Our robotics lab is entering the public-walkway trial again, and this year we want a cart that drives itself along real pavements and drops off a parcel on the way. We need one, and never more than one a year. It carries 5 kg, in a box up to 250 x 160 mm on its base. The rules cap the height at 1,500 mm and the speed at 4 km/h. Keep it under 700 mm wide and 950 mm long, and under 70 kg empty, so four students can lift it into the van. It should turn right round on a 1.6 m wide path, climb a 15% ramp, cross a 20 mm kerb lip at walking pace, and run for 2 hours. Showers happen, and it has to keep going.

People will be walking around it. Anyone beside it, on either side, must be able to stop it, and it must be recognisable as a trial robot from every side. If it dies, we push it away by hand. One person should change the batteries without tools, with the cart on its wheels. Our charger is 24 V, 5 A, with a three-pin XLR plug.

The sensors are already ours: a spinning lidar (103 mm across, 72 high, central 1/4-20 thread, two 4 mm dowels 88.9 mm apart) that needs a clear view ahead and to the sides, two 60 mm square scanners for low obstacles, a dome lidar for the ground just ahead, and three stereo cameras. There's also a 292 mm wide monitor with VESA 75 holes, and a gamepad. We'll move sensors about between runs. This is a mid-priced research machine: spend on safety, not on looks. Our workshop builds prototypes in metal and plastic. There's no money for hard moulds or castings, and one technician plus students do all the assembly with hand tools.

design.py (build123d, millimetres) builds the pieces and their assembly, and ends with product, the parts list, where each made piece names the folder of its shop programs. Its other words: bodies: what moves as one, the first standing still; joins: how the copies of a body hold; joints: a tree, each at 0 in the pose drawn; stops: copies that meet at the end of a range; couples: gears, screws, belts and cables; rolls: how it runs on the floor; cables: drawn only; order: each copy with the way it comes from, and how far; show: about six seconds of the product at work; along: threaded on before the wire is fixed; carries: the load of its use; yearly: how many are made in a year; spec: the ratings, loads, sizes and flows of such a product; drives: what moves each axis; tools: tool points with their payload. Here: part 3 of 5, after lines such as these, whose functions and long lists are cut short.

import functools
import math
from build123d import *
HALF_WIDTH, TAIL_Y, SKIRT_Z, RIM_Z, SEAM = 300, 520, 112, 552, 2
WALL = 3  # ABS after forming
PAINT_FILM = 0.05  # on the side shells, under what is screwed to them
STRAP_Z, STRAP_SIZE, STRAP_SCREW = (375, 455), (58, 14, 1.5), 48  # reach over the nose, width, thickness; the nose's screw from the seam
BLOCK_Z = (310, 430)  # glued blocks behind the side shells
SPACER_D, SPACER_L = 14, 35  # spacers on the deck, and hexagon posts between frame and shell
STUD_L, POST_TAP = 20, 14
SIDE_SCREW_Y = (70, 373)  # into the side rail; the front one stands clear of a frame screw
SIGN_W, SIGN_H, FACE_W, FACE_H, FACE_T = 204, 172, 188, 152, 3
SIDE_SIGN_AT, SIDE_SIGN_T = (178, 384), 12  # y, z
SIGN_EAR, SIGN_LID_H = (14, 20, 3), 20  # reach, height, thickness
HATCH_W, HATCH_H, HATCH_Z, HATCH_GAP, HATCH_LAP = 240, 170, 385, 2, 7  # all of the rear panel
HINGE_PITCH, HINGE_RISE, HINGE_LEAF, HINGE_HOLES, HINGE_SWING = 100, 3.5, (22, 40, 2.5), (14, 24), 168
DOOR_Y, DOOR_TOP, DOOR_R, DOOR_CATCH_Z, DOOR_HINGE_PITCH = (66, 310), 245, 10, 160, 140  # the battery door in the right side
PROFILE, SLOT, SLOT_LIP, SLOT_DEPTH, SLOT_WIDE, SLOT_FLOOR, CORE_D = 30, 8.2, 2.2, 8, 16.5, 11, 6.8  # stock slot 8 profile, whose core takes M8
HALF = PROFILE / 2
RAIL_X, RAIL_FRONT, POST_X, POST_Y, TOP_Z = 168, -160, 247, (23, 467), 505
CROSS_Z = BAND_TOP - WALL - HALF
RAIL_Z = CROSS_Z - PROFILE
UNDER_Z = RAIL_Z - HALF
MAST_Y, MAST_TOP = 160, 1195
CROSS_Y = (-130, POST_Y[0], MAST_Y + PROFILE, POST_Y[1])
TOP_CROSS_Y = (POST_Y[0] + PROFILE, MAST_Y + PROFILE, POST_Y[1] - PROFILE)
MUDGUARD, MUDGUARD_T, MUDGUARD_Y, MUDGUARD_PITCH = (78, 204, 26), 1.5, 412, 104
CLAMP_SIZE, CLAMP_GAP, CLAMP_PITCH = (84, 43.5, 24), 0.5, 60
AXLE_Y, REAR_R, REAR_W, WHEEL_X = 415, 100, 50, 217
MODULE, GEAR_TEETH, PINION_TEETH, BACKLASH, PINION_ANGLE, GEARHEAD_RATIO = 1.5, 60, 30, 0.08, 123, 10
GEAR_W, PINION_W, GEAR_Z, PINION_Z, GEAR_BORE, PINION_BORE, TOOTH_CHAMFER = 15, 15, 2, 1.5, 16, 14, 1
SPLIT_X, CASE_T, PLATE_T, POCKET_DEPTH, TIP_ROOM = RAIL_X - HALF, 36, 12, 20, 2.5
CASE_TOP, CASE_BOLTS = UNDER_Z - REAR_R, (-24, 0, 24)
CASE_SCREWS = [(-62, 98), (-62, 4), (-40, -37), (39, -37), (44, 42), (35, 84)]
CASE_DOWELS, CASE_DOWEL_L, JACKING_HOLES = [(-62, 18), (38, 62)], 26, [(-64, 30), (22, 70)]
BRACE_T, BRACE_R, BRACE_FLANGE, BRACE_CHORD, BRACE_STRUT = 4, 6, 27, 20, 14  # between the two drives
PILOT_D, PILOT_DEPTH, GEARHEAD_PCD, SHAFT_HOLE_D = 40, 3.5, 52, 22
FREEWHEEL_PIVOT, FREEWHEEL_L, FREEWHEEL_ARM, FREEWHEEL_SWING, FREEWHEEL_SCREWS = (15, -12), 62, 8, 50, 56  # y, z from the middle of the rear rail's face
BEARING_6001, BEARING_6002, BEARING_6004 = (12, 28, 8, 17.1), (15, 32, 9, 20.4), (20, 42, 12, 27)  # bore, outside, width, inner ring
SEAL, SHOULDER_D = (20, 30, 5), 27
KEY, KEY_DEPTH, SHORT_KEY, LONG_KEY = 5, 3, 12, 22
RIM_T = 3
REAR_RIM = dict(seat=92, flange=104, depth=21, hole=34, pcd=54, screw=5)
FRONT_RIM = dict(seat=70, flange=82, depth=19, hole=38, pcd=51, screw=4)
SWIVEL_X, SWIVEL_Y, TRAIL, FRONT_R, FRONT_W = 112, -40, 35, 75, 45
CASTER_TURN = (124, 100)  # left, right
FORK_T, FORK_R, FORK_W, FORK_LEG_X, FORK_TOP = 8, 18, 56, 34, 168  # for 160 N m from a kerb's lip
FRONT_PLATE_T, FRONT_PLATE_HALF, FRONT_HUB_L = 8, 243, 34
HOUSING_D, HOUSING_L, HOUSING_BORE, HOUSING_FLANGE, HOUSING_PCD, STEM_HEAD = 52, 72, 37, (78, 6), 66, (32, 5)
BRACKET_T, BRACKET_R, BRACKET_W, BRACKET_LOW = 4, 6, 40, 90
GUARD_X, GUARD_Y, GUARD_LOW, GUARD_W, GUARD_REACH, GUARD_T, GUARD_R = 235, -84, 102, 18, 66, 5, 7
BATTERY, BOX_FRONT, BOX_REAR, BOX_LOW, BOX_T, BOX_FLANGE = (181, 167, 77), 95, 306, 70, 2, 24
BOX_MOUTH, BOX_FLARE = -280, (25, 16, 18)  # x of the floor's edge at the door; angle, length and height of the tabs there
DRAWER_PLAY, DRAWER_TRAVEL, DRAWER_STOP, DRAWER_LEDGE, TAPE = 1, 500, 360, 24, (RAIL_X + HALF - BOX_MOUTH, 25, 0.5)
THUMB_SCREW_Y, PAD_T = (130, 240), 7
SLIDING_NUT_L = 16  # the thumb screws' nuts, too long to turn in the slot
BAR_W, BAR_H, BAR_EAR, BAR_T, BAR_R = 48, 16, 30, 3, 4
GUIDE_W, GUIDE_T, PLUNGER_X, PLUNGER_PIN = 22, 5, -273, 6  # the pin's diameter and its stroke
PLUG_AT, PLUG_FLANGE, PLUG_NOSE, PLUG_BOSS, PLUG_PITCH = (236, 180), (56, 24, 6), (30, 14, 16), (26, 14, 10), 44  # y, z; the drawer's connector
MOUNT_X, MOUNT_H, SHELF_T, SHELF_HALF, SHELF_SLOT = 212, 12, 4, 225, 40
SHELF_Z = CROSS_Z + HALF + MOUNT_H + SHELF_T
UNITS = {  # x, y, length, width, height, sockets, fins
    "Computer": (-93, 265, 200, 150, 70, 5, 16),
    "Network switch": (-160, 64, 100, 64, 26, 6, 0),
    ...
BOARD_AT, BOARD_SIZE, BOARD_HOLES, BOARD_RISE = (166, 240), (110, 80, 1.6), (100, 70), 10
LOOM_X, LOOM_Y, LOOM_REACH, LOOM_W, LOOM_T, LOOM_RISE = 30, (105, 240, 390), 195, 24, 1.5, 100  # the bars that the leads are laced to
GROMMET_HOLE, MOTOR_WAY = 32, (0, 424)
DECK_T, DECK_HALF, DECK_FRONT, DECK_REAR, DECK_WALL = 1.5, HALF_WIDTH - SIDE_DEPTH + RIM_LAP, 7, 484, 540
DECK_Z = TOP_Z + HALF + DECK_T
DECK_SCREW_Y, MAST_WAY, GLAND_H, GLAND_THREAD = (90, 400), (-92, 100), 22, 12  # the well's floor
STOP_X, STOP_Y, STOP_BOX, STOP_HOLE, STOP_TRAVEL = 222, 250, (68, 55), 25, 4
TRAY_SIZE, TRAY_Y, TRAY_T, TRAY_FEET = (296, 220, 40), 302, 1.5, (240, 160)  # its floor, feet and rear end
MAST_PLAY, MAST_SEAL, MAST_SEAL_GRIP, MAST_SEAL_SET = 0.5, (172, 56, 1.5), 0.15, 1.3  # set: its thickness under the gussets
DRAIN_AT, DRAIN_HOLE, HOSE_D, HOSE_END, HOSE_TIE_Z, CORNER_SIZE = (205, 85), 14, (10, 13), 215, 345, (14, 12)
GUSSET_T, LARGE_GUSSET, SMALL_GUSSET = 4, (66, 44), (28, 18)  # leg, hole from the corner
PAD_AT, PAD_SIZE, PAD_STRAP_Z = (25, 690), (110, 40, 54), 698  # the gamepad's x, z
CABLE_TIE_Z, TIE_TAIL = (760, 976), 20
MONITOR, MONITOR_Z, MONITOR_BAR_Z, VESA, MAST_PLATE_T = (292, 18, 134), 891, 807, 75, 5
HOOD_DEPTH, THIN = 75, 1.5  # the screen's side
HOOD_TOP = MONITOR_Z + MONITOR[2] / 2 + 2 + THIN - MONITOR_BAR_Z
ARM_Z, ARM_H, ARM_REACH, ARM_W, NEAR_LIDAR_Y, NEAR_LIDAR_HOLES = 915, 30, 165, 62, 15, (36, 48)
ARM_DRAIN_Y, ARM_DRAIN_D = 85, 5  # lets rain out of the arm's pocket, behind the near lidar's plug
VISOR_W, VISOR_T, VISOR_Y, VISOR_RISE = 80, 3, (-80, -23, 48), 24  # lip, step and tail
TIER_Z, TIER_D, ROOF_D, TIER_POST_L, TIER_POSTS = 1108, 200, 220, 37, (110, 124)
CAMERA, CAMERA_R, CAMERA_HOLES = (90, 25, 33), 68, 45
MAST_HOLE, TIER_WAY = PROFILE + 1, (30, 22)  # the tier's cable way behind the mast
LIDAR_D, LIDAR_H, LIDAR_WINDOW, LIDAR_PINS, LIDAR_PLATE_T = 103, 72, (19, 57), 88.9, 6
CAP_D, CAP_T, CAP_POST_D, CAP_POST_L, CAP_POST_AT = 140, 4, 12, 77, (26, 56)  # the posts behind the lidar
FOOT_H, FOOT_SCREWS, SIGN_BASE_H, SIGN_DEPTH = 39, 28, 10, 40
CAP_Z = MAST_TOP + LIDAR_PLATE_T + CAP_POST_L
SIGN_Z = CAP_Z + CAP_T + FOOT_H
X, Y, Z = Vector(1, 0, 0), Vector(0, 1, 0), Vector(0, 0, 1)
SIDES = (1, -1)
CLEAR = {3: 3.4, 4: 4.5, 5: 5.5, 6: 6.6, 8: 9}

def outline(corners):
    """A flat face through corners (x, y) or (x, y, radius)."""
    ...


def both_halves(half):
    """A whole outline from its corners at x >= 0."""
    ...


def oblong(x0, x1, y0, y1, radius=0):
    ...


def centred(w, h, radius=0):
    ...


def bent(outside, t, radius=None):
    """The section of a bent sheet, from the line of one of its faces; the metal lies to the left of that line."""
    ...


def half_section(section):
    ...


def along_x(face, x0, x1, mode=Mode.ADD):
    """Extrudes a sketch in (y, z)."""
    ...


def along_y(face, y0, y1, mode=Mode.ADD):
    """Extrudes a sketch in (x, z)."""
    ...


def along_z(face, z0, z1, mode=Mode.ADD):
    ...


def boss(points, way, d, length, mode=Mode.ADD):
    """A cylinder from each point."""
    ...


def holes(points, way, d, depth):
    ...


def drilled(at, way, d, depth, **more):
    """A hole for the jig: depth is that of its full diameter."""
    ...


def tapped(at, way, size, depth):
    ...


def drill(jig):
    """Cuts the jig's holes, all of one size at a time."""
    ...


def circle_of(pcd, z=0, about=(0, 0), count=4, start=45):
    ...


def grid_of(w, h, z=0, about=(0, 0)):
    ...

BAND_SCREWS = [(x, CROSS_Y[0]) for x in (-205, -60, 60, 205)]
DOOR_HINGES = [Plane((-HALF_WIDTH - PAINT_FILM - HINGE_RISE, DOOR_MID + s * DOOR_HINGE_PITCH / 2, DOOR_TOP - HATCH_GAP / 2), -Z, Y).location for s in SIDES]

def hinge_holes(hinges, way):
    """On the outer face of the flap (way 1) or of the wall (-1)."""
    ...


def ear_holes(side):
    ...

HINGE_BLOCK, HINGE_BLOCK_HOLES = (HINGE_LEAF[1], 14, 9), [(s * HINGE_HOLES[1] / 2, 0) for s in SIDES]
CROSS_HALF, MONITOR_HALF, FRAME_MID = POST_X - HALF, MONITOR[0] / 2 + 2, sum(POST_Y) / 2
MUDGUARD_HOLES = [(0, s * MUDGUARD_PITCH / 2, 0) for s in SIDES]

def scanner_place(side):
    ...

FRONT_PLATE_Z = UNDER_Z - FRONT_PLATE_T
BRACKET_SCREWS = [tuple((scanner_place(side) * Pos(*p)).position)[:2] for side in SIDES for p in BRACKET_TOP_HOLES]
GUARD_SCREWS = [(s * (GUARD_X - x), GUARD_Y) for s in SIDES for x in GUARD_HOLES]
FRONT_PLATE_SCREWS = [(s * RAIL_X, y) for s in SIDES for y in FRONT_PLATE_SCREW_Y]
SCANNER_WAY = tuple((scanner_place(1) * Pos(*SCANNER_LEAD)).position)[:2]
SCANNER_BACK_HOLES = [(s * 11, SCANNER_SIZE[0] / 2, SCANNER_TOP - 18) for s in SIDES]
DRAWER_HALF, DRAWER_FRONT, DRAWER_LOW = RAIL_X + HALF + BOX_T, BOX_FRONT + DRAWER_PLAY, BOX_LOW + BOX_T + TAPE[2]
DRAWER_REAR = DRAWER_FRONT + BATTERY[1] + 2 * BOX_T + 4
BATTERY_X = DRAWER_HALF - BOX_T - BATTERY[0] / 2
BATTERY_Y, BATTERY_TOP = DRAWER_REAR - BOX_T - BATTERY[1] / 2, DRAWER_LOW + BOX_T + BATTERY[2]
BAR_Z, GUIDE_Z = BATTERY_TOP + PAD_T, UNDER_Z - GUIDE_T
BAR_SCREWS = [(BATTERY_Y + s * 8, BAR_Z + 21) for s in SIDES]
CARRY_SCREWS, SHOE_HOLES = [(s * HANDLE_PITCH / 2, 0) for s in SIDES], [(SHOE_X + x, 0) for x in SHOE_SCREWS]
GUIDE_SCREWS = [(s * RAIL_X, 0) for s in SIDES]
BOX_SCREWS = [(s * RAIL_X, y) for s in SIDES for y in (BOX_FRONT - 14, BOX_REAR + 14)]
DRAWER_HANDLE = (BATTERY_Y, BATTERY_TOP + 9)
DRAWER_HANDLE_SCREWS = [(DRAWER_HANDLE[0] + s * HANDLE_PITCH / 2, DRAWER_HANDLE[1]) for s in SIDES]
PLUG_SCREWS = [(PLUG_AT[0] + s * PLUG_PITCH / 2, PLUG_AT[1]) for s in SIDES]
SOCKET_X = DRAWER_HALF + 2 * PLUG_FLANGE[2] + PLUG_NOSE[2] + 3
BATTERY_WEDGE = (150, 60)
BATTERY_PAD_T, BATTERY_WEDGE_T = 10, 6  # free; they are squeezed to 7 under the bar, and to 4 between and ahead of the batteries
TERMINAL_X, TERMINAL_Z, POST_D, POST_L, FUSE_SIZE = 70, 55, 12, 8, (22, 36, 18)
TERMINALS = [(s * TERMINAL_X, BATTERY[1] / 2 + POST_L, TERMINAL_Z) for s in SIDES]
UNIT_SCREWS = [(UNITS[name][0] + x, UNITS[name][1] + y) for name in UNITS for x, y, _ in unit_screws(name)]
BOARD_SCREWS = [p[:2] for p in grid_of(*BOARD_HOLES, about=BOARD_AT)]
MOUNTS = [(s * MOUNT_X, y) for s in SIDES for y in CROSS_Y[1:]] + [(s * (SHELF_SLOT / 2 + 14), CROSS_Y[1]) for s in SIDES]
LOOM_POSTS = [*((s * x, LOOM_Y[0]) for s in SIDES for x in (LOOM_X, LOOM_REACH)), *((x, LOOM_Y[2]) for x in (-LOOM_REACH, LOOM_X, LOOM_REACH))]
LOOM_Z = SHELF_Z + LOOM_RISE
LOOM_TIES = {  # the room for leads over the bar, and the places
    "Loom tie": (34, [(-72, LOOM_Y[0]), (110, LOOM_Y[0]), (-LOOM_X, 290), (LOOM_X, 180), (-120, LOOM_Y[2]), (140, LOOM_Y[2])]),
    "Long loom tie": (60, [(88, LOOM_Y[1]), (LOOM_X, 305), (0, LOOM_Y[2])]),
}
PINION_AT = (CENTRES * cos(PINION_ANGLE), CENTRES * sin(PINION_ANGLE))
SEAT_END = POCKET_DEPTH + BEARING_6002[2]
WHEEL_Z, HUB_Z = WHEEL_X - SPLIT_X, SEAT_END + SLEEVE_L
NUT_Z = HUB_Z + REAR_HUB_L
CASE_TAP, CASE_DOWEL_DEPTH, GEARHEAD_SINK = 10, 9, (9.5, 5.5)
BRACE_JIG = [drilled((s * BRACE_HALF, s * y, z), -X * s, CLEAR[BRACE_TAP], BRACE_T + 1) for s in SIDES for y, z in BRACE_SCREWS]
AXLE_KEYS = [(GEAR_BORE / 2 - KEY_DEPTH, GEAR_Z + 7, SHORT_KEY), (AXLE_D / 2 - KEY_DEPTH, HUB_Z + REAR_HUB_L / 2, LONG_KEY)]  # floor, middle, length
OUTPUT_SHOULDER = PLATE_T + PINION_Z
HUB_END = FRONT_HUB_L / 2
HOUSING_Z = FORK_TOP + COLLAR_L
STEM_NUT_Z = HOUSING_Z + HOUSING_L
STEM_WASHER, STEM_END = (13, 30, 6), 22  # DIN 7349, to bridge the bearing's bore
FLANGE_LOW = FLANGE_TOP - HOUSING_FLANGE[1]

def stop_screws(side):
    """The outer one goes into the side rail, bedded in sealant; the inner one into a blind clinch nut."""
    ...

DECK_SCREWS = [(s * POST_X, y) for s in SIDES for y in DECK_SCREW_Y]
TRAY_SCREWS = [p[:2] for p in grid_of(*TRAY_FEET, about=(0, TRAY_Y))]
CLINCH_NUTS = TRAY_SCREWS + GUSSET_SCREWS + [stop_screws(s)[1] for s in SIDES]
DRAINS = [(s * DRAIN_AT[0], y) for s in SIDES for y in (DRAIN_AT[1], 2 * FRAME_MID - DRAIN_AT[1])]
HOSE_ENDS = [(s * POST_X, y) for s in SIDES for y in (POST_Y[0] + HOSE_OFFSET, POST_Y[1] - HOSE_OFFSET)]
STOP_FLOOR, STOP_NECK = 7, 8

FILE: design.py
# ---------------------------------------------------------------- mast
def make_gamepad():
    """Its back lies on y = 0, against the mast."""
    long, thick, high = PAD_SIZE
    with BuildPart() as pad:
        along_z(oblong(-long / 2, long / 2, 0, thick, 10), -high / 2, high / 2)
        fillet(pad.edges().filter_by(lambda e: abs(e.center().Z) > high / 2 - 0.1), 8)
        boss([(s * 20, thick, -10) for s in SIDES], Y, 16, 12)
        boss([(s * 38, thick / 2, high / 2) for s in SIDES], Z, 14, 3)
    return pad.part


def gamepad_grip(side):
    with BuildPart() as grip:
        with BuildPart(mode=Mode.PRIVATE) as horn:
            revolve(Plane.XZ * outline([(0, -34), (15, -34, 14), (19, 8, 40), (17, 36, 14), (0, 36)]))
        add(Pos(side * 54, PAD_SIZE[1] / 2, -30) * Rot(0, -side * 22, 0) * horn.part)
        add(make_gamepad(), mode=Mode.SUBTRACT)
    return grip.part


TIE_T, TIE_W = 1.2, 7


def make_pad_strap():
    """A figure of eight round the mast and the gamepad, with its tail; about the mast's axis."""
    long, thick, _ = PAD_SIZE
    pad = Pos(PAD_AT[0], HALF + TIE_T + thick / 2)
    with BuildPart() as strap:
        along_z(centred(PROFILE + 2 * TIE_T, PROFILE + 2 * TIE_T, 2 + TIE_T), 0, TIE_W)
        along_z(pad * centred(long + 2 * TIE_T, thick + 2 * TIE_T, 10 + TIE_T), 0, TIE_W)
        along_y(outline([(0, 0), (HALF, 0), (125, -14), (125, TIE_W - 14, 2), (HALF, TIE_W), (0, TIE_W)]), -HALF - TIE_T, -HALF)
        along_z(centred(PROFILE, PROFILE, 2), 0, TIE_W, Mode.SUBTRACT)
        along_z(pad * centred(long, thick, 10), 0, TIE_W, Mode.SUBTRACT)
    return strap.part


def cable_tie(tail=0):
    """Round a profile, and the cables or the hose on one side of it. The upper one on the mast has its tail left on."""
    with BuildPart() as tie:
        along_z(oblong(-PROFILE - 1, HALF + 1, -HALF - 1, HALF + 1, 3), 0, 3.6)
        if tail:
            along_z(oblong(HALF, HALF + 5, 2, 8, 1), -1, 4.6)
            along_y(Pos(HALF + 2.5, 3) * Rot(0, 0, -10) * oblong(-0.5, 0.5, 0, tail), 3.2, 6.8)
        along_z(oblong(-PROFILE, HALF, -HALF, HALF, 2), 0, 3.6, Mode.SUBTRACT)
    return tie.part


MONITOR_PLATE_SCREWS = (-20, 20)
MONITOR_PLATE_JIG = [drilled((0, z, MAST_PLATE_T), -Z, CLEAR[5], MAST_PLATE_T + 1, countersink=11.4) for z in MONITOR_PLATE_SCREWS]


def make_monitor_plate():
    with BuildPart() as plate:
        along_z(outline(both_halves([(78, -50, 6), (50, 50, 6)])), 0, MAST_PLATE_T)
        holes(grid_of(VESA, VESA), Z, CLEAR[4], MAST_PLATE_T)  # VESA 75
        drill(MONITOR_PLATE_JIG)
    return plate.part


def make_monitor():
    """Its back lies on z = 0, and the screen looks along +z."""
    wide, thick, high = MONITOR
    with BuildPart() as monitor:
        along_z(centred(wide, high, 4), 0, thick)
        along_z(centred(wide - 14, high - 14), thick - 1, thick, Mode.SUBTRACT)
        holes(grid_of(VESA, VESA), Z, 4, 7)
    return monitor.part


def make_hood():
    """Shades the screen; z = 0 is the monitor bar's axis."""
    half = MONITOR_HALF + THIN
    with BuildPart() as hood:
        along_y(bent([(half, -HALF), (half, HOOD_TOP), (-half, HOOD_TOP), (-half, -HALF)], THIN), -HALF, HOOD_DEPTH - HALF)
        fillet(hood.edges().filter_by(Axis.X).group_by(Axis.Z)[0], 4)
        holes([(-half, 0, 0)], X, CLEAR[8], 2 * half)
    return hood.part


ARM_ROOT = MAST_Y - HALF
NEAR_LIDAR_SCREWS = [p[:2] for p in grid_of(*NEAR_LIDAR_HOLES, about=(0, NEAR_LIDAR_Y))]


def make_sensor_arm():
    """Its root is bolted between two corner brackets."""
    tip = ARM_ROOT - ARM_REACH
    with BuildPart() as arm:
        along_z(outline(both_halves([(ARM_W / 2, tip, 4), (ARM_W / 2, tip + 75, 15), (HALF, tip + 105, 15), (HALF, ARM_ROOT, 0)])), 0, ARM_H)
        along_z(oblong(-12, 12, tip + 20, tip + 115, 8), 4, ARM_H, Mode.SUBTRACT)
        holes([(0, ARM_DRAIN_Y)], Z, ARM_DRAIN_D, ARM_H)
        holes(NEAR_LIDAR_SCREWS, Z, CLEAR[3], ARM_H)
        holes([(0, ARM_ROOT - SMALL_GUSSET[1])], Z, CLEAR[5], ARM_H)
    return arm.part


def make_visor():
    """Keeps rain and low sun off the near lidar."""
    lip, step, tail = VISOR_Y
    with BuildPart() as visor:
        along_x(bent([(tail, VISOR_T), (step, VISOR_T), (step, VISOR_RISE), (lip, VISOR_RISE), (lip, 4)], VISOR_T), -VISOR_W / 2, VISOR_W / 2)
        fillet([*visor.edges().filter_by(Axis.Z).group_by(Axis.Y)[-1], *visor.edges().filter_by(Axis.Y).filter_by(lambda e: e.center().Y < lip + VISOR_T and e.center().Z < 5)], 4)
        holes(NEAR_LIDAR_SCREWS, Z, CLEAR[3], VISOR_T)
    return visor.part


def make_near_lidar():
    """Hangs from z = 0, dome down; its plug looks to the rear."""
    with BuildPart() as lidar:
        along_z(centred(65, 65, 6), -39, 0)
        for k in range(-3, 4):
            for s in SIDES:
                along_z(Pos(s * 31.5, 7 * k) * centred(4, 3.5), -39, -8, Mode.SUBTRACT)
            along_z(Pos(7 * k, -31.5) * centred(3.5, 4), -39, -8, Mode.SUBTRACT)
        boss([(0, 32.5, -18)], Y, 14, 10)
        holes(grid_of(*NEAR_LIDAR_HOLES), -Z, 3, 10)
    return lidar.part


def make_near_lidar_dome():
    with BuildPart() as dome:
        revolve(Plane.XZ * outline([(0, -60), (23, -60, 20), (23, -39), (0, -39)]))
    return dome.part


CAMERA_TURNS = (0, 90, -90)
CAMERA_SCREWS = [tuple((Rot(0, 0, a) * Pos(s * CAMERA_HOLES / 2, -CAMERA_R)).position) for a in CAMERA_TURNS for s in SIDES]
UNDER_GUSSETS = [(s * (HALF + SMALL_GUSSET[1]), 0, 0) for s in SIDES]
TIER_JIG = [tapped(p, Z, 5, MAST_PLATE_T + 2) for p in UNDER_GUSSETS]


def tier_disc(d):
    """A round plate with the mast's hole, the cable way behind it, and the posts' holes."""
    boss([(0, 0)], Z, d, MAST_PLATE_T)
    along_z(centred(MAST_HOLE, MAST_HOLE, 2), 0, MAST_PLATE_T, Mode.SUBTRACT)
    along_z(Pos(0, HALF + 6 + TIER_WAY[1] / 2) * centred(*TIER_WAY, 6), 0, MAST_PLATE_T, Mode.SUBTRACT)
    holes(grid_of(*TIER_POSTS), Z, CLEAR[4], MAST_PLATE_T)


def make_tier_plate():
    with BuildPart() as plate:
        tier_disc(TIER_D)
        holes(CAMERA_SCREWS, Z, CLEAR[4], MAST_PLATE_T)
        drill(TIER_JIG)
    return plate.part


def make_tier_roof():
    with BuildPart() as roof:
        tier_disc(ROOF_D)
    return roof.part


def post_section(d, length):
    return [(0, 0), (d, 0, 0.4), (d, length, 0.4), (0, length)]


def post_jig(length, size):
    return [tapped((0, 0, 0), Z, size, 10), tapped((0, 0, length), -Z, size, 10)]


TIER_POST, CAP_POST = post_section(10, TIER_POST_L), post_section(CAP_POST_D, CAP_POST_L)


def make_tier_post():
    with BuildPart() as post:
        revolve(half_section(TIER_POST))
        drill(post_jig(TIER_POST_L, 4))
    return post.part


def make_cap_post():
    with BuildPart() as post:
        revolve(half_section(CAP_POST))
        drill(post_jig(CAP_POST_L, 5))
    return post.part


def make_camera():
    """A stereo camera that looks to -y."""
    long, thick, high = CAMERA
    with BuildPart() as camera:
        along_y(oblong(-long / 2, long / 2, 0, high, 6), -thick / 2, thick / 2)
        holes([(x, -thick / 2, high / 2) for x in (-28, 0, 28)], Y, 12, 1.5)
        holes([(s * CAMERA_HOLES / 2, 0, 0) for s in SIDES], Z, 4, 7)
    return camera.part


CAP_POSTS = [(s * CAP_POST_AT[0], CAP_POST_AT[1], 0) for s in SIDES]
LIDAR_DOWELS = [(0, s * LIDAR_PINS / 2, 0) for s in SIDES]
LIDAR_PLATE_JIG = [*(tapped(p, Z, 5, LIDAR_PLATE_T + 2) for p in UNDER_GUSSETS), drilled((0, 0, 0), Z, 6.8, LIDAR_PLATE_T + 1, countersink=15),
                   *(drilled(p, Z, 3.8, LIDAR_PLATE_T + 2, ream=4) for p in LIDAR_DOWELS)]


def make_lidar_plate():
    """Has the lidar's pattern: two dowels, and in the middle a 1/4-20 screw, whose 82 degree head is drawn as a metric one"""
    with BuildPart() as plate:
        along_z(outline(both_halves([(48, -52, 46), (48, 25, 40), (CAP_POST_AT[0] + 9, CAP_POST_AT[1] + 9, 8)])), 0, LIDAR_PLATE_T)
        holes(CAP_POSTS, Z, CLEAR[5], LIDAR_PLATE_T)
        drill(LIDAR_PLATE_JIG)
    return plate.part


def make_lidar_base():
    low = LIDAR_WINDOW[0]
    with BuildPart() as base:
        revolve(half_section([(6.35, 0), (LIDAR_D, 0, 2), (LIDAR_D, low), (12, low), (12, low + 20), (18, low + 20), (18, low + 23), (0, low + 23), (0, 8), (6.35, 8)]))
        boss([(0, LIDAR_D / 2 - 3, 10)], Y, 11, 12)
        holes(LIDAR_DOWELS, Z, 4.1, 5.5)
    return base.part


def make_lidar_window():
    with BuildPart() as window:
        revolve(half_section([(LIDAR_D - 8, LIDAR_WINDOW[0]), (LIDAR_D - 2, LIDAR_WINDOW[0]), (LIDAR_D - 2, LIDAR_WINDOW[1]), (LIDAR_D - 8, LIDAR_WINDOW[1])]))
    return window.part


def make_lidar_lid():
    with BuildPart() as lid:
        revolve(half_section([(0, LIDAR_WINDOW[1]), (LIDAR_D, LIDAR_WINDOW[1]), (LIDAR_D, LIDAR_H, 2), (0, LIDAR_H)]))
    return lid.part


def make_lidar_head():
    """Spins on the base's spindle, with its two lenses."""
    low = LIDAR_WINDOW[0]
    with BuildPart() as head:
        revolve(half_section([(12.05, low + 0.05), (84, low + 0.05), (84, low + 34), (20, low + 34), (20, low + 19.95), (12.05, low + 19.95)]))
        holes([(s * 15, -45, low + 17) for s in SIDES], Y, 24, 14)
    return head.part


FOOT_HOLES = [(s * FOOT_SCREWS / 2, 0, 0) for s in SIDES]
FOOT_SIZE, FOOT_LEAN = (58, 44), 7


def make_lidar_cap():
    with BuildPart() as cap:
        boss([(0, 0)], Z, CAP_D, CAP_T)
        holes(CAP_POSTS, Z, CLEAR[5], CAP_T)
        holes(FOOT_HOLES, Z, CLEAR[4], CAP_T)
    return cap.part


def make_sign_foot():
    with BuildPart() as foot:
        extrude(centred(*FOOT_SIZE, 7), FOOT_H, taper=FOOT_LEAN)
        holes(FOOT_HOLES, Z, CLEAR[4], FOOT_H)
    return foot.part


def make_reflector():
    with BuildPart() as reflector:
        along_z(centred(22, 30, 3), 0, 1.5)
    return reflector.part


FRAME_W, FRAME_H, FRAME_T = SIGN_W - 8, SIGN_H - SIGN_BASE_H - 3, SIGN_DEPTH - 2 * FACE_T


def make_sign_base():
    """A black bar with a lug at each end, between which the sign's frame stands."""
    with BuildPart() as base:
        along_z(centred(SIGN_W, SIGN_DEPTH, 2), 0, SIGN_BASE_H + 14)
        along_z(centred(FRAME_W + 0.6, SIGN_DEPTH), SIGN_BASE_H, SIGN_BASE_H + 14, Mode.SUBTRACT)
        holes(FOOT_HOLES, Z, CLEAR[4], SIGN_BASE_H)
    return base.part


def make_sign_frame():
    """Stands on y = 0; a green face is glued to each side."""
    with BuildPart() as frame:
        along_z(oblong(-FRAME_W / 2, FRAME_W / 2, 0, FRAME_H, 1), -FRAME_T / 2, FRAME_T / 2)
        along_z(oblong(9 - FRAME_W / 2, FRAME_W / 2 - 9, 12, FRAME_H - 8, 4), -FRAME_T / 2, FRAME_T / 2, Mode.SUBTRACT)
        holes(FOOT_HOLES, Y, 5, 9)
    return frame.part


def make_sign_corner():
    """Guards an upper corner of the frame, which lies at x < 0, y < 0."""
    with BuildPart() as corner:
        along_z(outline([(0, 0), (0, -18), (4, -18, 1), (4, 3, 2), (-12, 3, 1), (-12, 0)]), -SIGN_DEPTH / 2, SIGN_DEPTH / 2)
    return corner.part

def make_sign_clip():
    """The pale tab over the base and the front face's lower edge."""
    with BuildPart() as clip:
        along_z(centred(26, 18, 2), 0, 3)
    return clip.part


# ---------------------------------------------------------------- places, in the order of assembly
AT, ORDER, JOINS, BODIES = {}, [], [], {"frame": []}
HEAT_SET = "press"  # the knurled inserts are melted in
# Screws without a locknut or lock washer have a nylon locking patch, which isn't drawn


def spot(at, out, along=None):
    return Plane(at, x_dir=along, z_dir=out).location


def spots(points, out, along=None, on=Location()):
    return [on * spot(p, out, along) for p in points]


def level(points, z):
    return [(p[0], p[1], z) for p in points]


def above(places, by):
    return [p * Pos(0, 0, by) for p in places]


def rounded(v):
    return [round(c, 4) + 0 for c in Vector(v)]


def copy(name, place):
    AT.setdefault(name, []).append(place)
    return f"{name}-{len(AT[name])}"


def last(name, back=0):
    return f"{name}-{len(AT[name]) - back}"


def fit(name, places, way=None, travel=30):
    """Steps that bring copies to their places, each from its own +z unless a way is given."""
    ways = {}
    for place in places if isinstance(places, list) else [places]:
        ways.setdefault(tuple(rounded(way or place.z_axis.direction)), []).append(copy(name, place))
    return [{"put": names, "from": list(way), "travel": travel} for way, names in ways.items()]


def fit_unit(parts, way, travel=30):
    """The parts of one bought unit go in together."""
    return [{"put": [copy(name, place) for name, place in parts], "from": rounded(way), "travel": travel}]


def fit_bearing(name, place, way, travel=15):
    return fit_unit([(f"{name} inner ring", place), (f"{name} outer ring", place)], way, travel)


def fit_nuts(d, places):
    """Hammer nuts drop into the slot and turn a quarter."""
    return [dict(step, turn={"at": rounded(p.position), "axis": step["from"], "angle": 90}) for p in places for step in fit(f"Slot nut M{d}", p, travel=10)]


def fit_group(name, steps, way, travel):
    ORDER.append({"group": name, "steps": steps})
    return [{"put": [f"@{name}"], "from": rounded(way), "travel": travel}]


def every(steps):
    return [name for step in steps for name in step["put"]]


def among(steps, *pieces):
    return [name for name in every(steps) if name.rpartition("-")[0] in pieces]


def fit_ties(name, places, on):
    ties = [copy(name, place) for place in places]
    join("tie", on, *ties)
    return [{"put": ties, "in_place": "tied"}]


def join(how, one, *others):
    JOINS.extend([other, one, how] for other in others)


def wheel_steps(kind, rim, place):
    """Inner rim half, tyre and outer rim half go on the hub's spigot."""
    out = place.z_axis.direction
    steps = fit(f"{kind} rim", place * Rot(180, 0, 0), out, 50) + fit(f"{kind} tyre", place, out, 60) + fit(f"{kind} rim", place, out, 50)
    join("press", last(f"{kind} tyre"), last(f"{kind} rim"), last(f"{kind} rim", 1))
    return steps + fit(f"{kind} rim screw", spots(circle_of(rim["pcd"], RIM_T), Z, on=place))


def drive_steps(hand, side):
    case = spot((side * SPLIT_X, AXLE_Y, REAR_R), X * side, Y * side)
    out, motor, wheel = X * side, case * Pos(*PINION_AT, -PLATE_T), case * Pos(0, 0, WHEEL_Z)
    output = motor * Rot(0, 0, (PINION_ANGLE + 180) % (360 / PINION_TEETH))
    keys = [case * Pos(floor, 0, middle) for floor, middle, _ in AXLE_KEYS]

    # Both bearings are pressed on the axle on the bench, each by its inner ring.
    axle = fit("Axle", case) + fit("Gear key", keys[0], Y * side, 10) + fit("Gear", case * Pos(0, 0, GEAR_Z), travel=100) + fit("Collar", case * Pos(0, 0, GEAR_Z + GEAR_W), travel=100)
    axle += fit_bearing("Axle bearing", case * Pos(0, 0, POCKET_DEPTH), out, 80) + fit_bearing("Axle bearing", case * Pos(0, 0, -BEARING_6002[2]), -out)
    join("press", last("Axle"), last("Axle bearing inner ring"), last("Axle bearing inner ring", 1))
    plate = fit("Motor plate", case)
    plate += fit_unit([*((name, motor) for name in ("Gearhead", "Motor stator", "Motor rotor", "Brake", "Brake lever", "Encoder")), ("Gearhead output", output)], -out, 50)
    plate += fit("Gearhead screw", spots(circle_of(GEARHEAD_PCD, -GEARHEAD_SINK[1], PINION_AT), Z, on=case))
    plate += fit("Pinion key", output * Pos(PINION_BORE / 2 - KEY_DEPTH, 0, OUTPUT_SHOULDER + 7), output.x_axis.direction, 10)
    top = OUTPUT_SHOULDER + PINION_W
    plate += fit("Pinion", output * Pos(0, 0, OUTPUT_SHOULDER)) + fit("Large washer", output * Pos(0, 0, top)) + fit("Pinion screw", output * Pos(0, 0, top + 2))
    join("glue", last("Gearhead output"), last("Pinion screw"))  # thread locker
    hub = fit("Rear hub", wheel) + wheel_steps("Rear", REAR_RIM, wheel)

    steps = fit("Gear case", case) + fit("Shaft seal", case * Pos(0, 0, CASE_T - SEAL[2])) + fit("Case dowel", spots(level(CASE_DOWELS, 8), -Z, on=case))
    join("press", last("Gear case"), last("Shaft seal"), last("Case dowel"), last("Case dowel", 1))
    steps += fit_group(f"{hand} axle", axle, -out, 110) + fit_group(f"{hand} gearmotor", plate, -out, 50)
    steps += fit("Case screw", spots(level(CASE_SCREWS, -PLATE_T), -Z, on=case))
    steps += fit("Sleeve", case * Pos(0, 0, SEAT_END), travel=80) + fit("Hub key", keys[1], Y * side, 10) + fit_group(f"{hand} wheel", hub, out, 80)
    steps += fit("Washer M12", case * Pos(0, 0, NUT_Z)) + fit("Locknut M12", case * Pos(0, 0, NUT_Z + 2.5))

    BODIES[f"{hand} wheel"] = among(axle, "Axle", "Gear key", "Gear", "Collar", "Axle bearing inner ring") + every(hub) + among(steps, "Sleeve", "Hub key", "Washer M12", "Locknut M12")
    BODIES[f"{hand} pinion"] = among(plate, "Gearhead output", "Pinion key", "Pinion", "Large washer", "Pinion screw")
    BODIES[f"{hand} rotor"] = among(plate, "Motor rotor")
    BODIES[f"{hand} release"] = among(plate, "Brake lever")
    return fit_group(f"{hand} drive", steps, -Z, 150)


def caster_place(k):
    return Pos(SIDES[k] * SWIVEL_X, SWIVEL_Y) * Rot(0, 0, CASTER_TURN[k])


def front_wheel_place(k):
    return caster_place(k) * spot((0, TRAIL, FRONT_R), -X, Y)


def caster_steps(hand, k):
    caster, wheel, swivel = caster_place(k), front_wheel_place(k), Pos(SIDES[k] * SWIVEL_X, SWIVEL_Y, HOUSING_Z)
    out, wide = wheel.z_axis.direction, BEARING_6001[2]
    housing = fit("Swivel housing", swivel) + fit_bearing("Swivel bearing", swivel, -Z) + fit("Swivel spacer", swivel * Pos(0, 0, BEARING_6004[2]), travel=65)
    housing += fit_bearing("Swivel bearing", swivel * Pos(0, 0, HOUSING_L - BEARING_6004[2]), Z)
    join("press", last("Swivel housing"), last("Swivel bearing outer ring"), last("Swivel bearing outer ring", 1))

    hub = fit("Front hub", wheel) + fit_bearing("Wheel bearing", wheel * Pos(0, 0, -HUB_END), -out) + fit("Wheel spacer", wheel * Pos(0, 0, wide - HUB_END))
    hub += fit_bearing("Wheel bearing", wheel * Pos(0, 0, HUB_END - wide), out) + wheel_steps("Front", FRONT_RIM, wheel)
    join("press", last("Front hub"), last("Wheel bearing outer ring"), last("Wheel bearing outer ring", 1))

    back = wheel * spot((0, 0, -FORK_LEG_X - FORK_T), -Z)
    fork = fit("Fork", caster) + fit("Stem", caster * Pos(0, 0, FORK_TOP - FORK_T), -Z, 105) + fit("Swivel collar", caster * Pos(0, 0, FORK_TOP), travel=100)
    fork += fit("Stub axle", wheel) + fit("Washer M12", back) + fit("Locknut M12", back * Pos(0, 0, 2.5))
    fork += fit_group(f"{hand} front wheel", hub, out, 70) + fit("Locknut M10", wheel * Pos(0, 0, HUB_END))

    steps = fit_group(f"{hand} swivel", housing, -Z, 50) + fit("Housing screw", spots(circle_of(HOUSING_PCD, FLANGE_LOW), -Z, on=swivel))
    steps += fit_group(f"{hand} fork", fork, -Z, 100)
    steps += fit("Stem washer", caster * Pos(0, 0, STEM_NUT_Z)) + fit("Locknut M12", caster * Pos(0, 0, STEM_NUT_Z + STEM_WASHER[2]))
    BODIES[f"{hand} fork"] = among(fork + housing + hub + steps, "Fork", "Stem", "Swivel collar", "Swivel spacer", "Stub axle", "Locknut M10", "Washer M12", "Stem washer", "Locknut M12", "Wheel spacer", "Swivel bearing inner ring", "Wheel bearing inner ring")
    BODIES[f"{hand} front wheel"] = among(hub, "Front hub", "Front rim", "Front tyre", "Front rim screw", "Wheel bearing outer ring")
    return steps


HANDS = ("left", "right")
FLOOR_GRIP, LOCK_WASHER_T = PROFILE - SLOT_DEPTH, 1.6


def across_profile(slots):
    """Lock washers and screws on the slot floor of a profile that lies on these slots."""
    return fit("Lock washer", above(slots, FLOOR_GRIP)) + fit("Rail screw", above(slots, FLOOR_GRIP + LOCK_WASHER_T), travel=40)


THUMB_SCREWS, THUMB_SLOTS = ("front thumb screw", "rear thumb screw"), spots([(-RAIL_X - HALF, y, RAIL_Z) for y in THUMB_SCREW_Y], -X, Y)
HATCH_CATCH, DOOR_CATCH = Pos(HATCH_W / 2, TAIL_Y - WALL, HATCH_Z), spot((WALL - HALF_WIDTH, DOOR_Y[0], DOOR_CATCH_Z), -Z, -Y)


def hang(name, flap, hinges, catch, wall=WALL, inserts=False):
    """A flap gets its strike and its hinges on the bench, and is then screwed to its wall, with nuts or into inserts."""
    out, sheet = hinges[0].y_axis.direction, flap[0]["put"][0]

    def fastened(way, nuts=True):
        points = hinge_holes(hinges, way)
        return fit("Hinge screw", [spot(p + out * HINGE_LEAF[2], out) for p in points]) + fit("Locknut M4", [spot(p - out * wall, -out) for p in points if nuts])

    flap = flap + fit("Strike", catch, -out, 10)
    join("glue", sheet, last("Strike"))
    for hinge in hinges:
        flap += fit_unit([("Hinge pin leaf", hinge), ("Hinge leaf", hinge)], out)
    flap += fastened(1)
    BODIES[name] = [one for one in every(flap) if not one.startswith("Hinge pin leaf")]
    return fit_group(name, flap, out, 30) + fastened(-1, not inserts)


def fit_posts(slots):
    """The stud's tip bears on the slot's floor and locks its nut; the post is screwed tight on the stud."""
    return fit_nuts(5, slots) + fit("Stud", above(slots, STUD_L - SLOT_DEPTH), travel=15) + fit("Shell post", slots, travel=15)


def chassis_steps():
    front = fit("Front plate", Pos(0, 0, FRONT_PLATE_Z)) + fit("Plate grommet", [Pos(s * SCANNER_WAY[0], SCANNER_WAY[1], FRONT_PLATE_Z) for s in SIDES])
    join("snap", "Front plate-1", *among(front, "Plate grommet"))
    for k, (hand, side) in enumerate(zip(HANDS, SIDES)):
        scanner = scanner_place(side)
        ahead = -scanner.y_axis.direction
        eye = fit("Scanner bracket", scanner) + fit_unit([(f"Scanner {part}", scanner) for part in ("base", "window", "cap")], ahead, 70)
        eye += fit("Scanner screw", above(spots(SCANNER_BACK_HOLES, Y, on=scanner), BRACKET_T))
        front += caster_steps(hand, k) + fit_group(f"{hand} scanner", eye, -Z, 30) + fit(f"{hand.title()} guard", Pos(side * GUARD_X, GUARD_Y), -Z)
    front += fit("Bracket screw", spots(level(BRACKET_SCREWS + GUARD_SCREWS, UNDER_Z), Z))

    box = fit("Battery box", Location()) + fit("Slide tape", [Pos(BOX_MOUTH + TAPE[0] / 2, y, BOX_LOW + BOX_T) for y in (DRAWER_FRONT + 18, DRAWER_REAR - 18)])
    join("glue", "Battery box-1", *among(box, "Slide tape"))
    face = spot((SOCKET_X, *PLUG_AT), -X, Y)
    socket = fit("Socket bracket", Location()) + fit("Drawer socket", face) + fit("Plug screw", [spot((SOCKET_X + BOX_T, *p), X) for p in PLUG_SCREWS])

    under, hung = spots(level(FRONT_PLATE_SCREWS, UNDER_Z), -Z, Y), spots(level(BOX_SCREWS, UNDER_Z), -Z, Y)
    beside = spots([(RAIL_X + HALF, y, RAIL_Z) for y, _ in PLUG_SCREWS], X, Y)
    steps = fit("Long rail", [Pos(s * RAIL_X, 0, RAIL_Z) for s in SIDES]) + fit_nuts(6, under + hung + beside)
    steps += fit("Sliding nut M6", THUMB_SLOTS, -Y, THUMB_SCREW_Y[1] - RAIL_FRONT + SLIDING_NUT_L)
    steps += fit_group("front end", front, -Z, 65) + fit("Plate screw", above(under, FRONT_PLATE_T), travel=15)
    steps += drive_steps("left", 1) + drive_steps("right", -1)
    steps += fit("Case bolt", [Pos(s * RAIL_X, AXLE_Y + y, UNDER_Z + FLOOR_GRIP) for s in SIDES for y in CASE_BOLTS], travel=45)
    brace = Pos(0, AXLE_Y, REAR_R)
    seats = [brace * spot(hole["at"], hole["along"]) for hole in BRACE_JIG]
    steps += fit("Drive brace", brace, -Z, 170) + fit("Washer M6", above(seats, BRACE_T), travel=10) + fit("Brace screw", above(seats, BRACE_T + 1.6), travel=20)
    for plate, screw in zip((1, 1, 2, 2), among(steps, "Brace screw")):
        join("glue", f"Motor plate-{plate}", screw)  # thread locker, which also keeps the grease in
    for s in SIDES:
        place = Pos(s * (RAIL_X + HALF), MUDGUARD_Y, RAIL_Z) * Rot(0, 0, 90 - 90 * s)
        slots = spots(MUDGUARD_HOLES, X, Y, place)
        steps += fit_nuts(6, slots) + fit("Mudguard", place, X * s) + fit("Box screw", above(slots, MUDGUARD_T))
    strip, plunger = Pos(0, BATTERY_Y, GUIDE_Z), Pos(PLUNGER_X, BATTERY_Y, UNDER_Z)
    guide, slots = fit("Drawer guide", strip) + fit_unit([("Plunger body", plunger), ("Plunger pin", plunger)], Z), spots(level(GUIDE_SCREWS, GUIDE_T), -Z, Y, strip)
    steps += fit_nuts(5, slots) + fit_group("drawer guide", guide, -Z, 40) + fit("Guide screw", above(slots, GUIDE_T))
    BODIES["drawer catch"] = ["Plunger pin-1"]
    steps += fit_group("battery box", box, -Z, 30) + fit("Box screw", above(hung, BOX_T))
    return steps + fit_group("battery socket", socket, X, 30) + fit("Box screw", above(beside, BOX_T))


def battery_steps():
    """The drawer goes in last, through the notch in the right side; then the door is hung."""
    floor = DRAWER_LOW + BOX_T
    drawer = fit("Battery drawer", Location()) + fit("Handle", spot((-DRAWER_HALF, *DRAWER_HANDLE), -X, Y)) + fit("Mast screw", [spot((BOX_T - DRAWER_HALF, *p), X) for p in DRAWER_HANDLE_SCREWS])
    drawer += fit("Drawer plug", spot((DRAWER_HALF, *PLUG_AT), X, Y)) + fit("Plug screw", [spot((DRAWER_HALF - BOX_T, *p), -X) for p in PLUG_SCREWS])
    drawer += fit("Battery wedge", [spot((s * BATTERY_X, DRAWER_FRONT + BOX_T, floor + 38), Y, X) for s in SIDES], Z, 90)
    join("glue", "Battery drawer-1", *among(drawer, "Battery wedge"))
    for s, aside in zip(SIDES, (PLUG_BOSS[2] + 2, 3)):  # each battery is lowered past the plug or the handle's screws, and pushed to its wall
        drawer += [{"put": [copy("Battery", Pos(s * BATTERY_X, BATTERY_Y, floor))], "path": [[-s * aside, 0, 0], [0, 0, 170]]}]
    drawer += fit("Battery wedge", spot((-BATTERY_WEDGE_T / 2, BATTERY_Y, BATTERY_TOP - BATTERY_WEDGE[1] / 2), X, Y), Z, 90)
    poles = [place * spot(p, Y, -X) for place in AT["Battery"] for p in TERMINALS]
    drawer += fit("Main fuse", poles[0]) + fit("Terminal screw", above(poles[:1], FUSE_SIZE[2])) + fit("Fuse cap", above(poles[:1], FUSE_SIZE[2])) + fit("Terminal boot", poles[1:])
    join("press", "Terminal screw-1", "Fuse cap-1")
    for k, battery in enumerate(("Battery-1", "Battery-2", "Battery-2")):
        join("press", battery, f"Terminal boot-{k + 1}")
    under, top = Pos(0, BATTERY_Y, BAR_Z), Pos(0, BATTERY_Y, BAR_Z + BAR_T)
    bar = fit("Battery bar", under) + fit("Bar nut", [spot((s * (DRAWER_HALF - BOX_T - BAR_T), *p), -X * s) for s in SIDES for p in BAR_SCREWS], travel=10)
    bar += fit("Handle", top) + fit("Mast screw", spots(CARRY_SCREWS, -Z, on=under))
    shoe = fit("Drawer shoe", top) + fit("Insert M5", spots(SHOE_HOLES, -Z, on=top))
    bar += fit_group("shoe", shoe, Z, 30) + fit("Shoe screw", spots(SHOE_HOLES, -Z, on=under))
    join("press", "Battery bar-1", *among(bar, "Bar nut"))
    join(HEAT_SET, "Drawer shoe-1", *among(shoe, "Insert M5"))
    drawer += fit("Battery pad", Pos(0, BATTERY_Y, BATTERY_TOP), travel=90) + fit_group("battery bar", bar, Z, 90)
    join("glue", "Battery pad-1", "Battery bar-1", last("Battery wedge"))
    drawer += fit("Bar screw", [spot((s * DRAWER_HALF, *p), X * s) for s in SIDES for p in BAR_SCREWS])
    BODIES["drawer"] = [name for name in every(drawer + bar + shoe) if not name.startswith("@")]
    steps = [dict(step, aside={"Plunger pin-1": [0, 0, PLUNGER_PIN]}) for step in fit_group("batteries", drawer, -X, DRAWER_TRAVEL)] + fit("Thumb screw", above(THUMB_SLOTS, BOX_T), travel=130)
    BODIES.update({name: [f"Thumb screw-{k + 1}"] for k, name in enumerate(THUMB_SCREWS)})
    return steps + hang("battery door", fit("Battery door", Location()), DOOR_HINGES, DOOR_CATCH, WALL + PAINT_FILM, inserts=True)


def lower_rail_steps(y):
    slots = [spot((s * RAIL_X, y, RAIL_Z + HALF), Z, Y) for s in SIDES]
    return fit_nuts(6, slots) + fit("Lower cross rail", Pos(0, y, CROSS_Z)) + across_profile(slots)


def clamp_steps(z):
    slots = [spot((s * CLAMP_PITCH / 2, MAST_Y + HALF, z), -Y, X) for s in SIDES]
    grip = CLAMP_SIZE[1] + CLAMP_GAP
    return fit_nuts(6, slots) + fit("Mast clamp", spot((0, MAST_Y + HALF - grip, z), Y, X), -Y, 40) + fit("Clamp screw", above(slots, grip), travel=55)


def shelf_steps():
    low = SHELF_Z - SHELF_T
    wired = fit("Shelf", Pos(0, 0, low)) + fit("Shelf grommet", Pos(*MOTOR_WAY, low))
    join("snap", "Shelf-1", "Shelf grommet-1")
    for name, (x, y, *_) in UNITS.items():
        wired += fit(name, Pos(x, y, SHELF_Z))
    wired += fit("Unit screw", spots(level(UNIT_SCREWS, SHELF_Z + 2), Z)) + fit("Standoff", spots(level(BOARD_SCREWS, SHELF_Z), Z))
    wired += fit("Control board", Pos(*BOARD_AT, SHELF_Z + BOARD_RISE)) + fit("Board screw", spots(level(BOARD_SCREWS, SHELF_Z + BOARD_RISE + BOARD_SIZE[2]), Z))
    wired += fit("Loom post", spots(level(LOOM_POSTS, SHELF_Z), Z)) + fit("Loom frame", Pos(0, 0, LOOM_Z)) + fit("Unit screw", spots(level(LOOM_POSTS, LOOM_Z + LOOM_T), Z))
    for name, (_, points) in LOOM_TIES.items():
        wired += fit_ties(name, [Pos(x, y, LOOM_Z) * Rot(0, 0, 90 * (abs(x) == LOOM_X)) for x, y in points], "Loom frame-1")
    slots = spots(level(MOUNTS, CROSS_Z + HALF), Z, X)
    ORDER.append({"group": "electronics", "steps": wired})
    steps = fit_nuts(5, slots) + fit("Rubber mount", slots) + [{"put": ["@electronics"], "path": [[0, 0, 5], [0, 2 * SHELF_HALF + 40, 0]]}]
    return steps + fit("Washer M5", above(slots, MOUNT_H + SHELF_T)) + fit("Shelf screw", above(slots, MOUNT_H + SHELF_T + 1))


FREEWHEEL_PLACE = Pos(0, POST_Y[1] + HALF, CROSS_Z)


def frame_steps():
    facing = {1: Rot(0, 0, 0), -1: Rot(0, 0, 180)}
    ends = lambda ys, z: [spot((s * (CROSS_HALF + FLOOR_GRIP), y, z), X * s) for s in SIDES for y in ys]
    steps = lower_rail_steps(CROSS_Y[2]) + fit("Mast", Pos(0, MAST_Y), -Y) + clamp_steps(CROSS_Z)
    for y in (CROSS_Y[0], *POST_Y):
        steps += lower_rail_steps(y)
    steps += fit("Upright", [Pos(s * POST_X, y) * facing[s] for s in SIDES for y in POST_Y]) + fit("Frame screw", ends(POST_Y, CROSS_Z), travel=50)
    steps += shelf_steps() + fit("Side rail", [Pos(s * POST_X, FRAME_MID, TOP_Z) * facing[s] for s in SIDES])
    steps += fit("Frame screw", [Pos(s * POST_X, y, TOP_Z - HALF + FLOOR_GRIP) for s in SIDES for y in POST_Y], travel=50)
    for y in (TOP_CROSS_Y[1], TOP_CROSS_Y[0], TOP_CROSS_Y[2]):
        steps += fit("Upper cross rail", Pos(0, y, TOP_Z), travel=40) + fit("Frame screw", ends([y], TOP_Z), travel=50)
        steps += clamp_steps(TOP_Z) if y == TOP_CROSS_Y[1] else []
    slots = [FREEWHEEL_PLACE * spot((s * FREEWHEEL_SCREWS / 2, 0, 0), Y, X) for s in SIDES]
    steps += fit_nuts(5, slots) + fit_unit([("Freewheel case", FREEWHEEL_PLACE), ("Freewheel lever", FREEWHEEL_PLACE)], Y) + fit("Gusset screw", above(slots, 4), travel=35)
    BODIES["freewheel"] = ["Freewheel lever-1"]
    return steps


STRAP_SLOTS = [spot((s * (POST_X + HALF), POST_Y[0], z), X * s, Z) for s in SIDES for z in STRAP_Z]


def door_steps():
    """What the right shell gets for the battery door."""
    steps = fit("Catch", DOOR_CATCH, X)
    for k, hinge in enumerate(DOOR_HINGES, 1):
        place = spot((WALL - HALF_WIDTH, hinge.position.Y, hinge.position.Z + HINGE_HOLES[0]), X, Y)
        block = fit("Hinge block", place) + fit("Insert M4", spots(HINGE_BLOCK_HOLES, -Z, on=place))
        join(HEAT_SET, last("Hinge block"), *among(block, "Insert M4"))
        join("glue", "Right side-1", last("Hinge block"))
        steps += fit_group(f"hinge block {k}", block, X, 30)
    return steps


def side_steps():
    slots = spots(level(BAND_SCREWS, CROSS_Z + HALF), Z, X)
    steps = fit_nuts(5, slots) + fit("Band", Location(), -Y, 280) + fit("Large washer", above(slots, WALL)) + fit("Shell screw", above(slots, WALL + 2))
    steps += fit_posts(STRAP_SLOTS)
    for hand, s in zip(HANDS, SIDES):
        blocks = [spot((s * (HALF_WIDTH - WALL), POST_Y[1], z), -X * s) for z in BLOCK_Z]
        sign, slots = spot((s * (HALF_WIDTH + PAINT_FILM), *SIDE_SIGN_AT), X * s, Y * s), spots([(s * (POST_X + HALF), y, TOP_Z) for y in SIDE_SCREW_Y], X * s, Y)
        shell = fit(f"{hand.title()} side", Location()) + fit("Shell block", blocks) + fit("Insert M5", above(blocks, SPACER_L))
        shell += fit("Side sign", sign) + fit("Hinge screw", above(spots(ear_holes(s), X * s), PAINT_FILM + SIGN_EAR[2])) + fit("Locknut M4", above(spots(ear_holes(s), -X * s), WALL))
        shell += fit("Sign face", sign * Pos(0, 0, SIDE_SIGN_T - FACE_T)) + fit("Sign lid", sign * Pos(0, FACE_H / 2)) + (door_steps() if s < 0 else [])
        join("glue", f"{hand.title()} side-1", *among(shell, "Shell block", "Sign lid", "Catch"))
        join("glue", last("Side sign"), last("Sign face"))
        for back in (0, 1):
            join(HEAT_SET, last("Shell block", back), last("Insert M5", back))
        outside = above(slots, SPACER_L + WALL + PAINT_FILM)
        steps += fit_posts(slots) + fit_group(f"{hand} side", shell, X * s, 60) + fit("Side washer", outside) + fit("Side screw", above(outside, 2))
        steps += fit("Large washer", above(blocks, SPACER_L + PROFILE)) + fit("Block screw", above(blocks, SPACER_L + PROFILE + 2), travel=45)
    return steps


def mast_slots(z):
    return [spot((s * HALF, MAST_Y, z), X * s, Z) for s in SIDES]


def mast_gussets(z, way):
    return [spot((s * HALF, MAST_Y, z), way, X * s) for s in SIDES]


def gusset_screws(gussets, size):
    return fit("Gusset screw", [g * Pos(size[1], 0, GUSSET_T) for g in gussets], travel=15)


def stop_place(side):
    return Pos(side * STOP_X, STOP_Y, DECK_Z + SPACER_L * (side > 0))


def deck_steps():
    low = DECK_Z - DECK_T
    deck = fit("Deck", Location()) + fit("Clinch nut", spots(level(CLINCH_NUTS, low), -Z)) + fit("Stop grommet", [Pos(s * STOP_X, STOP_Y, low) for s in SIDES])
    deck += fit("Deck gland", Pos(*MAST_WAY, DECK_Z)) + fit("Gland nut", spot((*MAST_WAY, low), -Z))
    corners = [(DECK_T - DECK_HALF, DECK_FRONT + DECK_T), (DECK_HALF - DECK_T, DECK_FRONT + DECK_T), (DECK_HALF - DECK_T, DECK_REAR - DECK_T), (DECK_T - DECK_HALF, DECK_REAR - DECK_T)]
    deck += fit("Drain spout", spots(level(DRAINS, low), Z), -Z) + fit("Deck corner", [Pos(*p, DECK_Z) * Rot(0, 0, 90 * k) for k, p in enumerate(corners)], travel=45) + fit("Mast seal", Pos(0, MAST_Y, DECK_Z))
    deck += fit("Deck seal", Location()) + fit("Nose gasket", spot((0, DECK_FRONT, 0), -Y, X))
    join("press", "Deck-1", *among(deck, "Clinch nut"))
    join("snap", "Deck-1", *among(deck, "Stop grommet"))
    join("clamp", "Deck-1", "Deck seal-1")
    join("glue", "Deck-1", *among(deck, "Deck corner", "Mast seal", "Drain spout", "Nose gasket"))
    slots, feet = spots(level(DECK_SCREWS, low), Z, Y), mast_slots(DECK_Z + MAST_SEAL_SET + LARGE_GUSSET[1])
    steps = fit_nuts(5, slots + spots(level([stop_screws(s)[0] for s in SIDES], low), Z, Y)) + fit_group("deck", deck, Z, MAST_TOP - low + 30)
    steps += fit("Sealing washer", above(slots, DECK_T)) + fit("Deck screw", above(slots, DECK_T + 2))
    for k, (drain, end) in enumerate(zip(DRAINS, HOSE_ENDS)):
        steps += [{"put": [copy("Drain hose", spot((*drain, low), Z, Vector(end) - Vector(drain)))], "in_place": "threaded"}]
        join("press", f"Drain spout-{k + 1}", last("Drain hose"))
        steps += fit_ties("Cable tie", [Pos(end[0], POST_Y[k % 2], HOSE_TIE_Z) * Rot(0, 0, 180 * (k % 2) - 90)], f"Upright-{k + 1}")
    gussets = mast_gussets(DECK_Z + MAST_SEAL_SET, Z)
    steps += fit_nuts(5, feet) + [step for s, g in zip(SIDES, gussets) for step in fit("Foot gusset", g, X * s)]
    steps += fit("Shell screw", [g * Pos(LARGE_GUSSET[1], 0, GUSSET_T) for g in gussets], travel=15) + fit("Gusset screw", above(feet, GUSSET_T), travel=15)
    steps += fit("Spacer", spots(level(TRAY_SCREWS + stop_screws(1), DECK_Z), Z)) + fit("Tray", Pos(0, TRAY_Y, DECK_Z + SPACER_L))
    steps += fit("Spacer screw", spots(level(TRAY_SCREWS, DECK_Z + SPACER_L + TRAY_T), Z), travel=50)
    for hand, s in zip(HANDS, SIDES):
        box, top = stop_place(s), stop_place(s) * Pos(0, 0, STOP_BOX[1])
        steps += fit_unit([("Stop box", box), ("Stop bezel", top), ("Stop button", top)], Z)
        steps += fit(f"{hand.title()} stop screw", spots(level(stop_screws(s), box.position.Z + STOP_FLOOR), Z), travel=105)
        BODIES[f"{hand} stop"] = [last("Stop button")]
    return steps


def monitor_steps():
    rear = MAST_Y + HALF
    pad = Pos(PAD_AT[0], rear + TIE_T, PAD_AT[1])
    steps = fit_unit([(name, pad) for name in ("Gamepad", "Gamepad left grip", "Gamepad right grip")], Y, 60) + [{"put": [copy("Gamepad strap", Pos(0, MAST_Y, PAD_STRAP_Z))], "in_place": "tied"}]
    join("tie", "Gamepad strap-1", "Mast-1", "Gamepad-1")
    bar, plate = [spot((0, rear, MONITOR_BAR_Z), Y, Z)], spot((0, rear, MONITOR_Z), Y, -X)
    slots = [spot((0, rear, MONITOR_Z + z), Y, Z) for z in MONITOR_PLATE_SCREWS]
    steps += fit_nuts(6, bar) + fit("Monitor bar", Pos(0, rear + HALF, MONITOR_BAR_Z), Y) + across_profile(bar)
    steps += fit_nuts(5, slots) + fit("Monitor plate", plate) + fit("Monitor plate screw", above(slots, MAST_PLATE_T))
    steps += fit("Monitor", plate * Pos(0, 0, MAST_PLATE_T)) + fit("Mast screw", spots(grid_of(VESA, VESA), -Z, on=plate))
    steps += fit("Hood", Pos(0, rear + HALF, MONITOR_BAR_Z), Y, 60) + fit("Hood screw", [spot((s * (MONITOR_HALF + THIN), rear + HALF, MONITOR_BAR_Z), X * s) for s in SIDES])

    top, lidar = ARM_Z + ARM_H, Pos(0, NEAR_LIDAR_Y, ARM_Z)
    gussets = [spot((0, ARM_ROOT, top), Z, -Y), spot((0, ARM_ROOT, ARM_Z), -Z, -Y)]
    slots = [spot((0, ARM_ROOT, z), -Y, Z) for z in (top + SMALL_GUSSET[1], ARM_Z - SMALL_GUSSET[1])]
    head, nut = (g * Pos(SMALL_GUSSET[1], 0, GUSSET_T) for g in gussets)
    arm = fit("Sensor arm", Pos(0, 0, ARM_Z)) + fit("Gusset", gussets) + fit("Arm bolt", head, travel=50) + fit("Locknut M5", nut)
    steps += fit_nuts(5, slots) + fit_group("sensor arm", arm, -Y, 30) + fit("Gusset screw", above(slots, GUSSET_T), travel=15)
    steps += fit("Visor", Pos(0, 0, top)) + fit_unit([("Near lidar", lidar), ("Near lidar dome", lidar)], -Z) + fit("Arm screw", spots(level(NEAR_LIDAR_SCREWS, top + VISOR_T), Z), travel=45)
    return steps + [step for name, z in zip(("Cable tie", "Upper cable tie"), CABLE_TIE_Z) for step in fit_ties(name, [Pos(0, MAST_Y, z)], "Mast-1")]

def head_steps():
    plate, gussets, slots = Pos(0, MAST_Y, TIER_Z), mast_gussets(TIER_Z, -Z), mast_slots(TIER_Z - SMALL_GUSSET[1])
    posts, roof = grid_of(*TIER_POSTS), MAST_PLATE_T + TIER_POST_L
    tier = fit("Tier plate", plate) + fit("Tier gusset", gussets) + gusset_screws(gussets, SMALL_GUSSET)
    tier += fit("Camera", [plate * Rot(0, 0, a) * Pos(0, -CAMERA_R, MAST_PLATE_T) for a in CAMERA_TURNS]) + fit("Tier post", spots(level(posts, MAST_PLATE_T), Z, on=plate))
    tier += fit("Mast screw", spots(CAMERA_SCREWS, -Z, on=plate)) + fit("Post screw", spots(posts, -Z, on=plate))
    tier += fit("Tier roof", plate * Pos(0, 0, roof)) + fit("Post screw", spots(level(posts, roof + MAST_PLATE_T), Z, on=plate))
    steps = fit_nuts(5, slots) + fit_group("camera tier", tier, Z, 130) + fit("Gusset screw", above(slots, GUSSET_T), travel=15)

    plate, gussets, slots = Pos(0, MAST_Y, MAST_TOP), mast_gussets(MAST_TOP, -Z), mast_slots(MAST_TOP - SMALL_GUSSET[1])
    top = fit("Lidar plate", plate) + fit("Lidar dowel", spots(level(LIDAR_DOWELS, 1), Z, on=plate))
    join("press", "Lidar plate-1", "Lidar dowel-1", "Lidar dowel-2")
    top += fit_unit([(f"Lidar {part}", plate * Pos(0, 0, LIDAR_PLATE_T)) for part in ("base", "window", "lid", "head")], Z) + fit("Lidar screw", plate * spot((0, 0, 0), -Z))
    top += fit("Gusset", gussets) + fit("Washer M5", [g * Pos(SMALL_GUSSET[1], 0, GUSSET_T) for g in gussets], travel=10) + gusset_screws(above(gussets, 1), SMALL_GUSSET)
    top += fit("Cap post", spots(level(CAP_POSTS, LIDAR_PLATE_T), Z, on=plate), Y) + fit("Cap screw", spots(CAP_POSTS, -Z, on=plate))
    steps += fit_nuts(5, slots) + fit_group("top lidar", top, Z, 40) + fit("Gusset screw", above(slots, GUSSET_T), travel=15)
    BODIES["lidar head"] = ["Lidar head-1"]

    cap, foot, frame = Pos(0, MAST_Y, CAP_Z), Pos(0, MAST_Y, CAP_Z + CAP_T), spot((0, MAST_Y, SIGN_Z + SIGN_BASE_H), -Y, X)
    board = fit("Sign frame", frame) + fit("Insert M4", spots(FOOT_HOLES, -Y, on=frame))
    board += fit("Sign face", [frame * Pos(0, FRAME_H / 2) * Rot(0, a, 0) * Pos(0, 0, FRAME_T / 2) for a in (0, 180)])
    board += fit("Sign corner", [frame * Rot(0, a, 0) * Pos(FRAME_W / 2, FRAME_H) for a in (0, 180)], Z)
    join(HEAT_SET, "Sign frame-1", *among(board, "Insert M4"))
    join("glue", "Sign frame-1", *among(board, "Sign face", "Sign corner"))
    sign = fit("Lidar cap", cap) + fit("Sign foot", foot) + fit("Sign base", Pos(0, MAST_Y, SIGN_Z)) + fit_group("sign board", board, Z, 30) + fit("Sign screw", spots(FOOT_HOLES, -Z, on=cap), travel=65)
    flanks = [(0, FOOT_SIZE[1] / 2), (90, FOOT_SIZE[0] / 2), (-90, FOOT_SIZE[0] / 2)]
    sign += fit("Reflector", [foot * Rot(0, 0, a) * Pos(0, -half) * Rot(90 - FOOT_LEAN, 0, 0) * Pos(0, FOOT_H / 2) for a, half in flanks], travel=10)
    sign += fit("Sign clip", spot((0, MAST_Y - SIGN_DEPTH / 2, SIGN_Z + 9), -Y, X))
    join("glue", "Sign foot-1", *among(sign, "Reflector"))
    join("glue", "Sign base-1", "Sign clip-1")
    return steps + fit_group("top sign", sign, Z, 30) + fit("Cap screw", spots(level(CAP_POSTS, CAP_T), Z, on=cap))
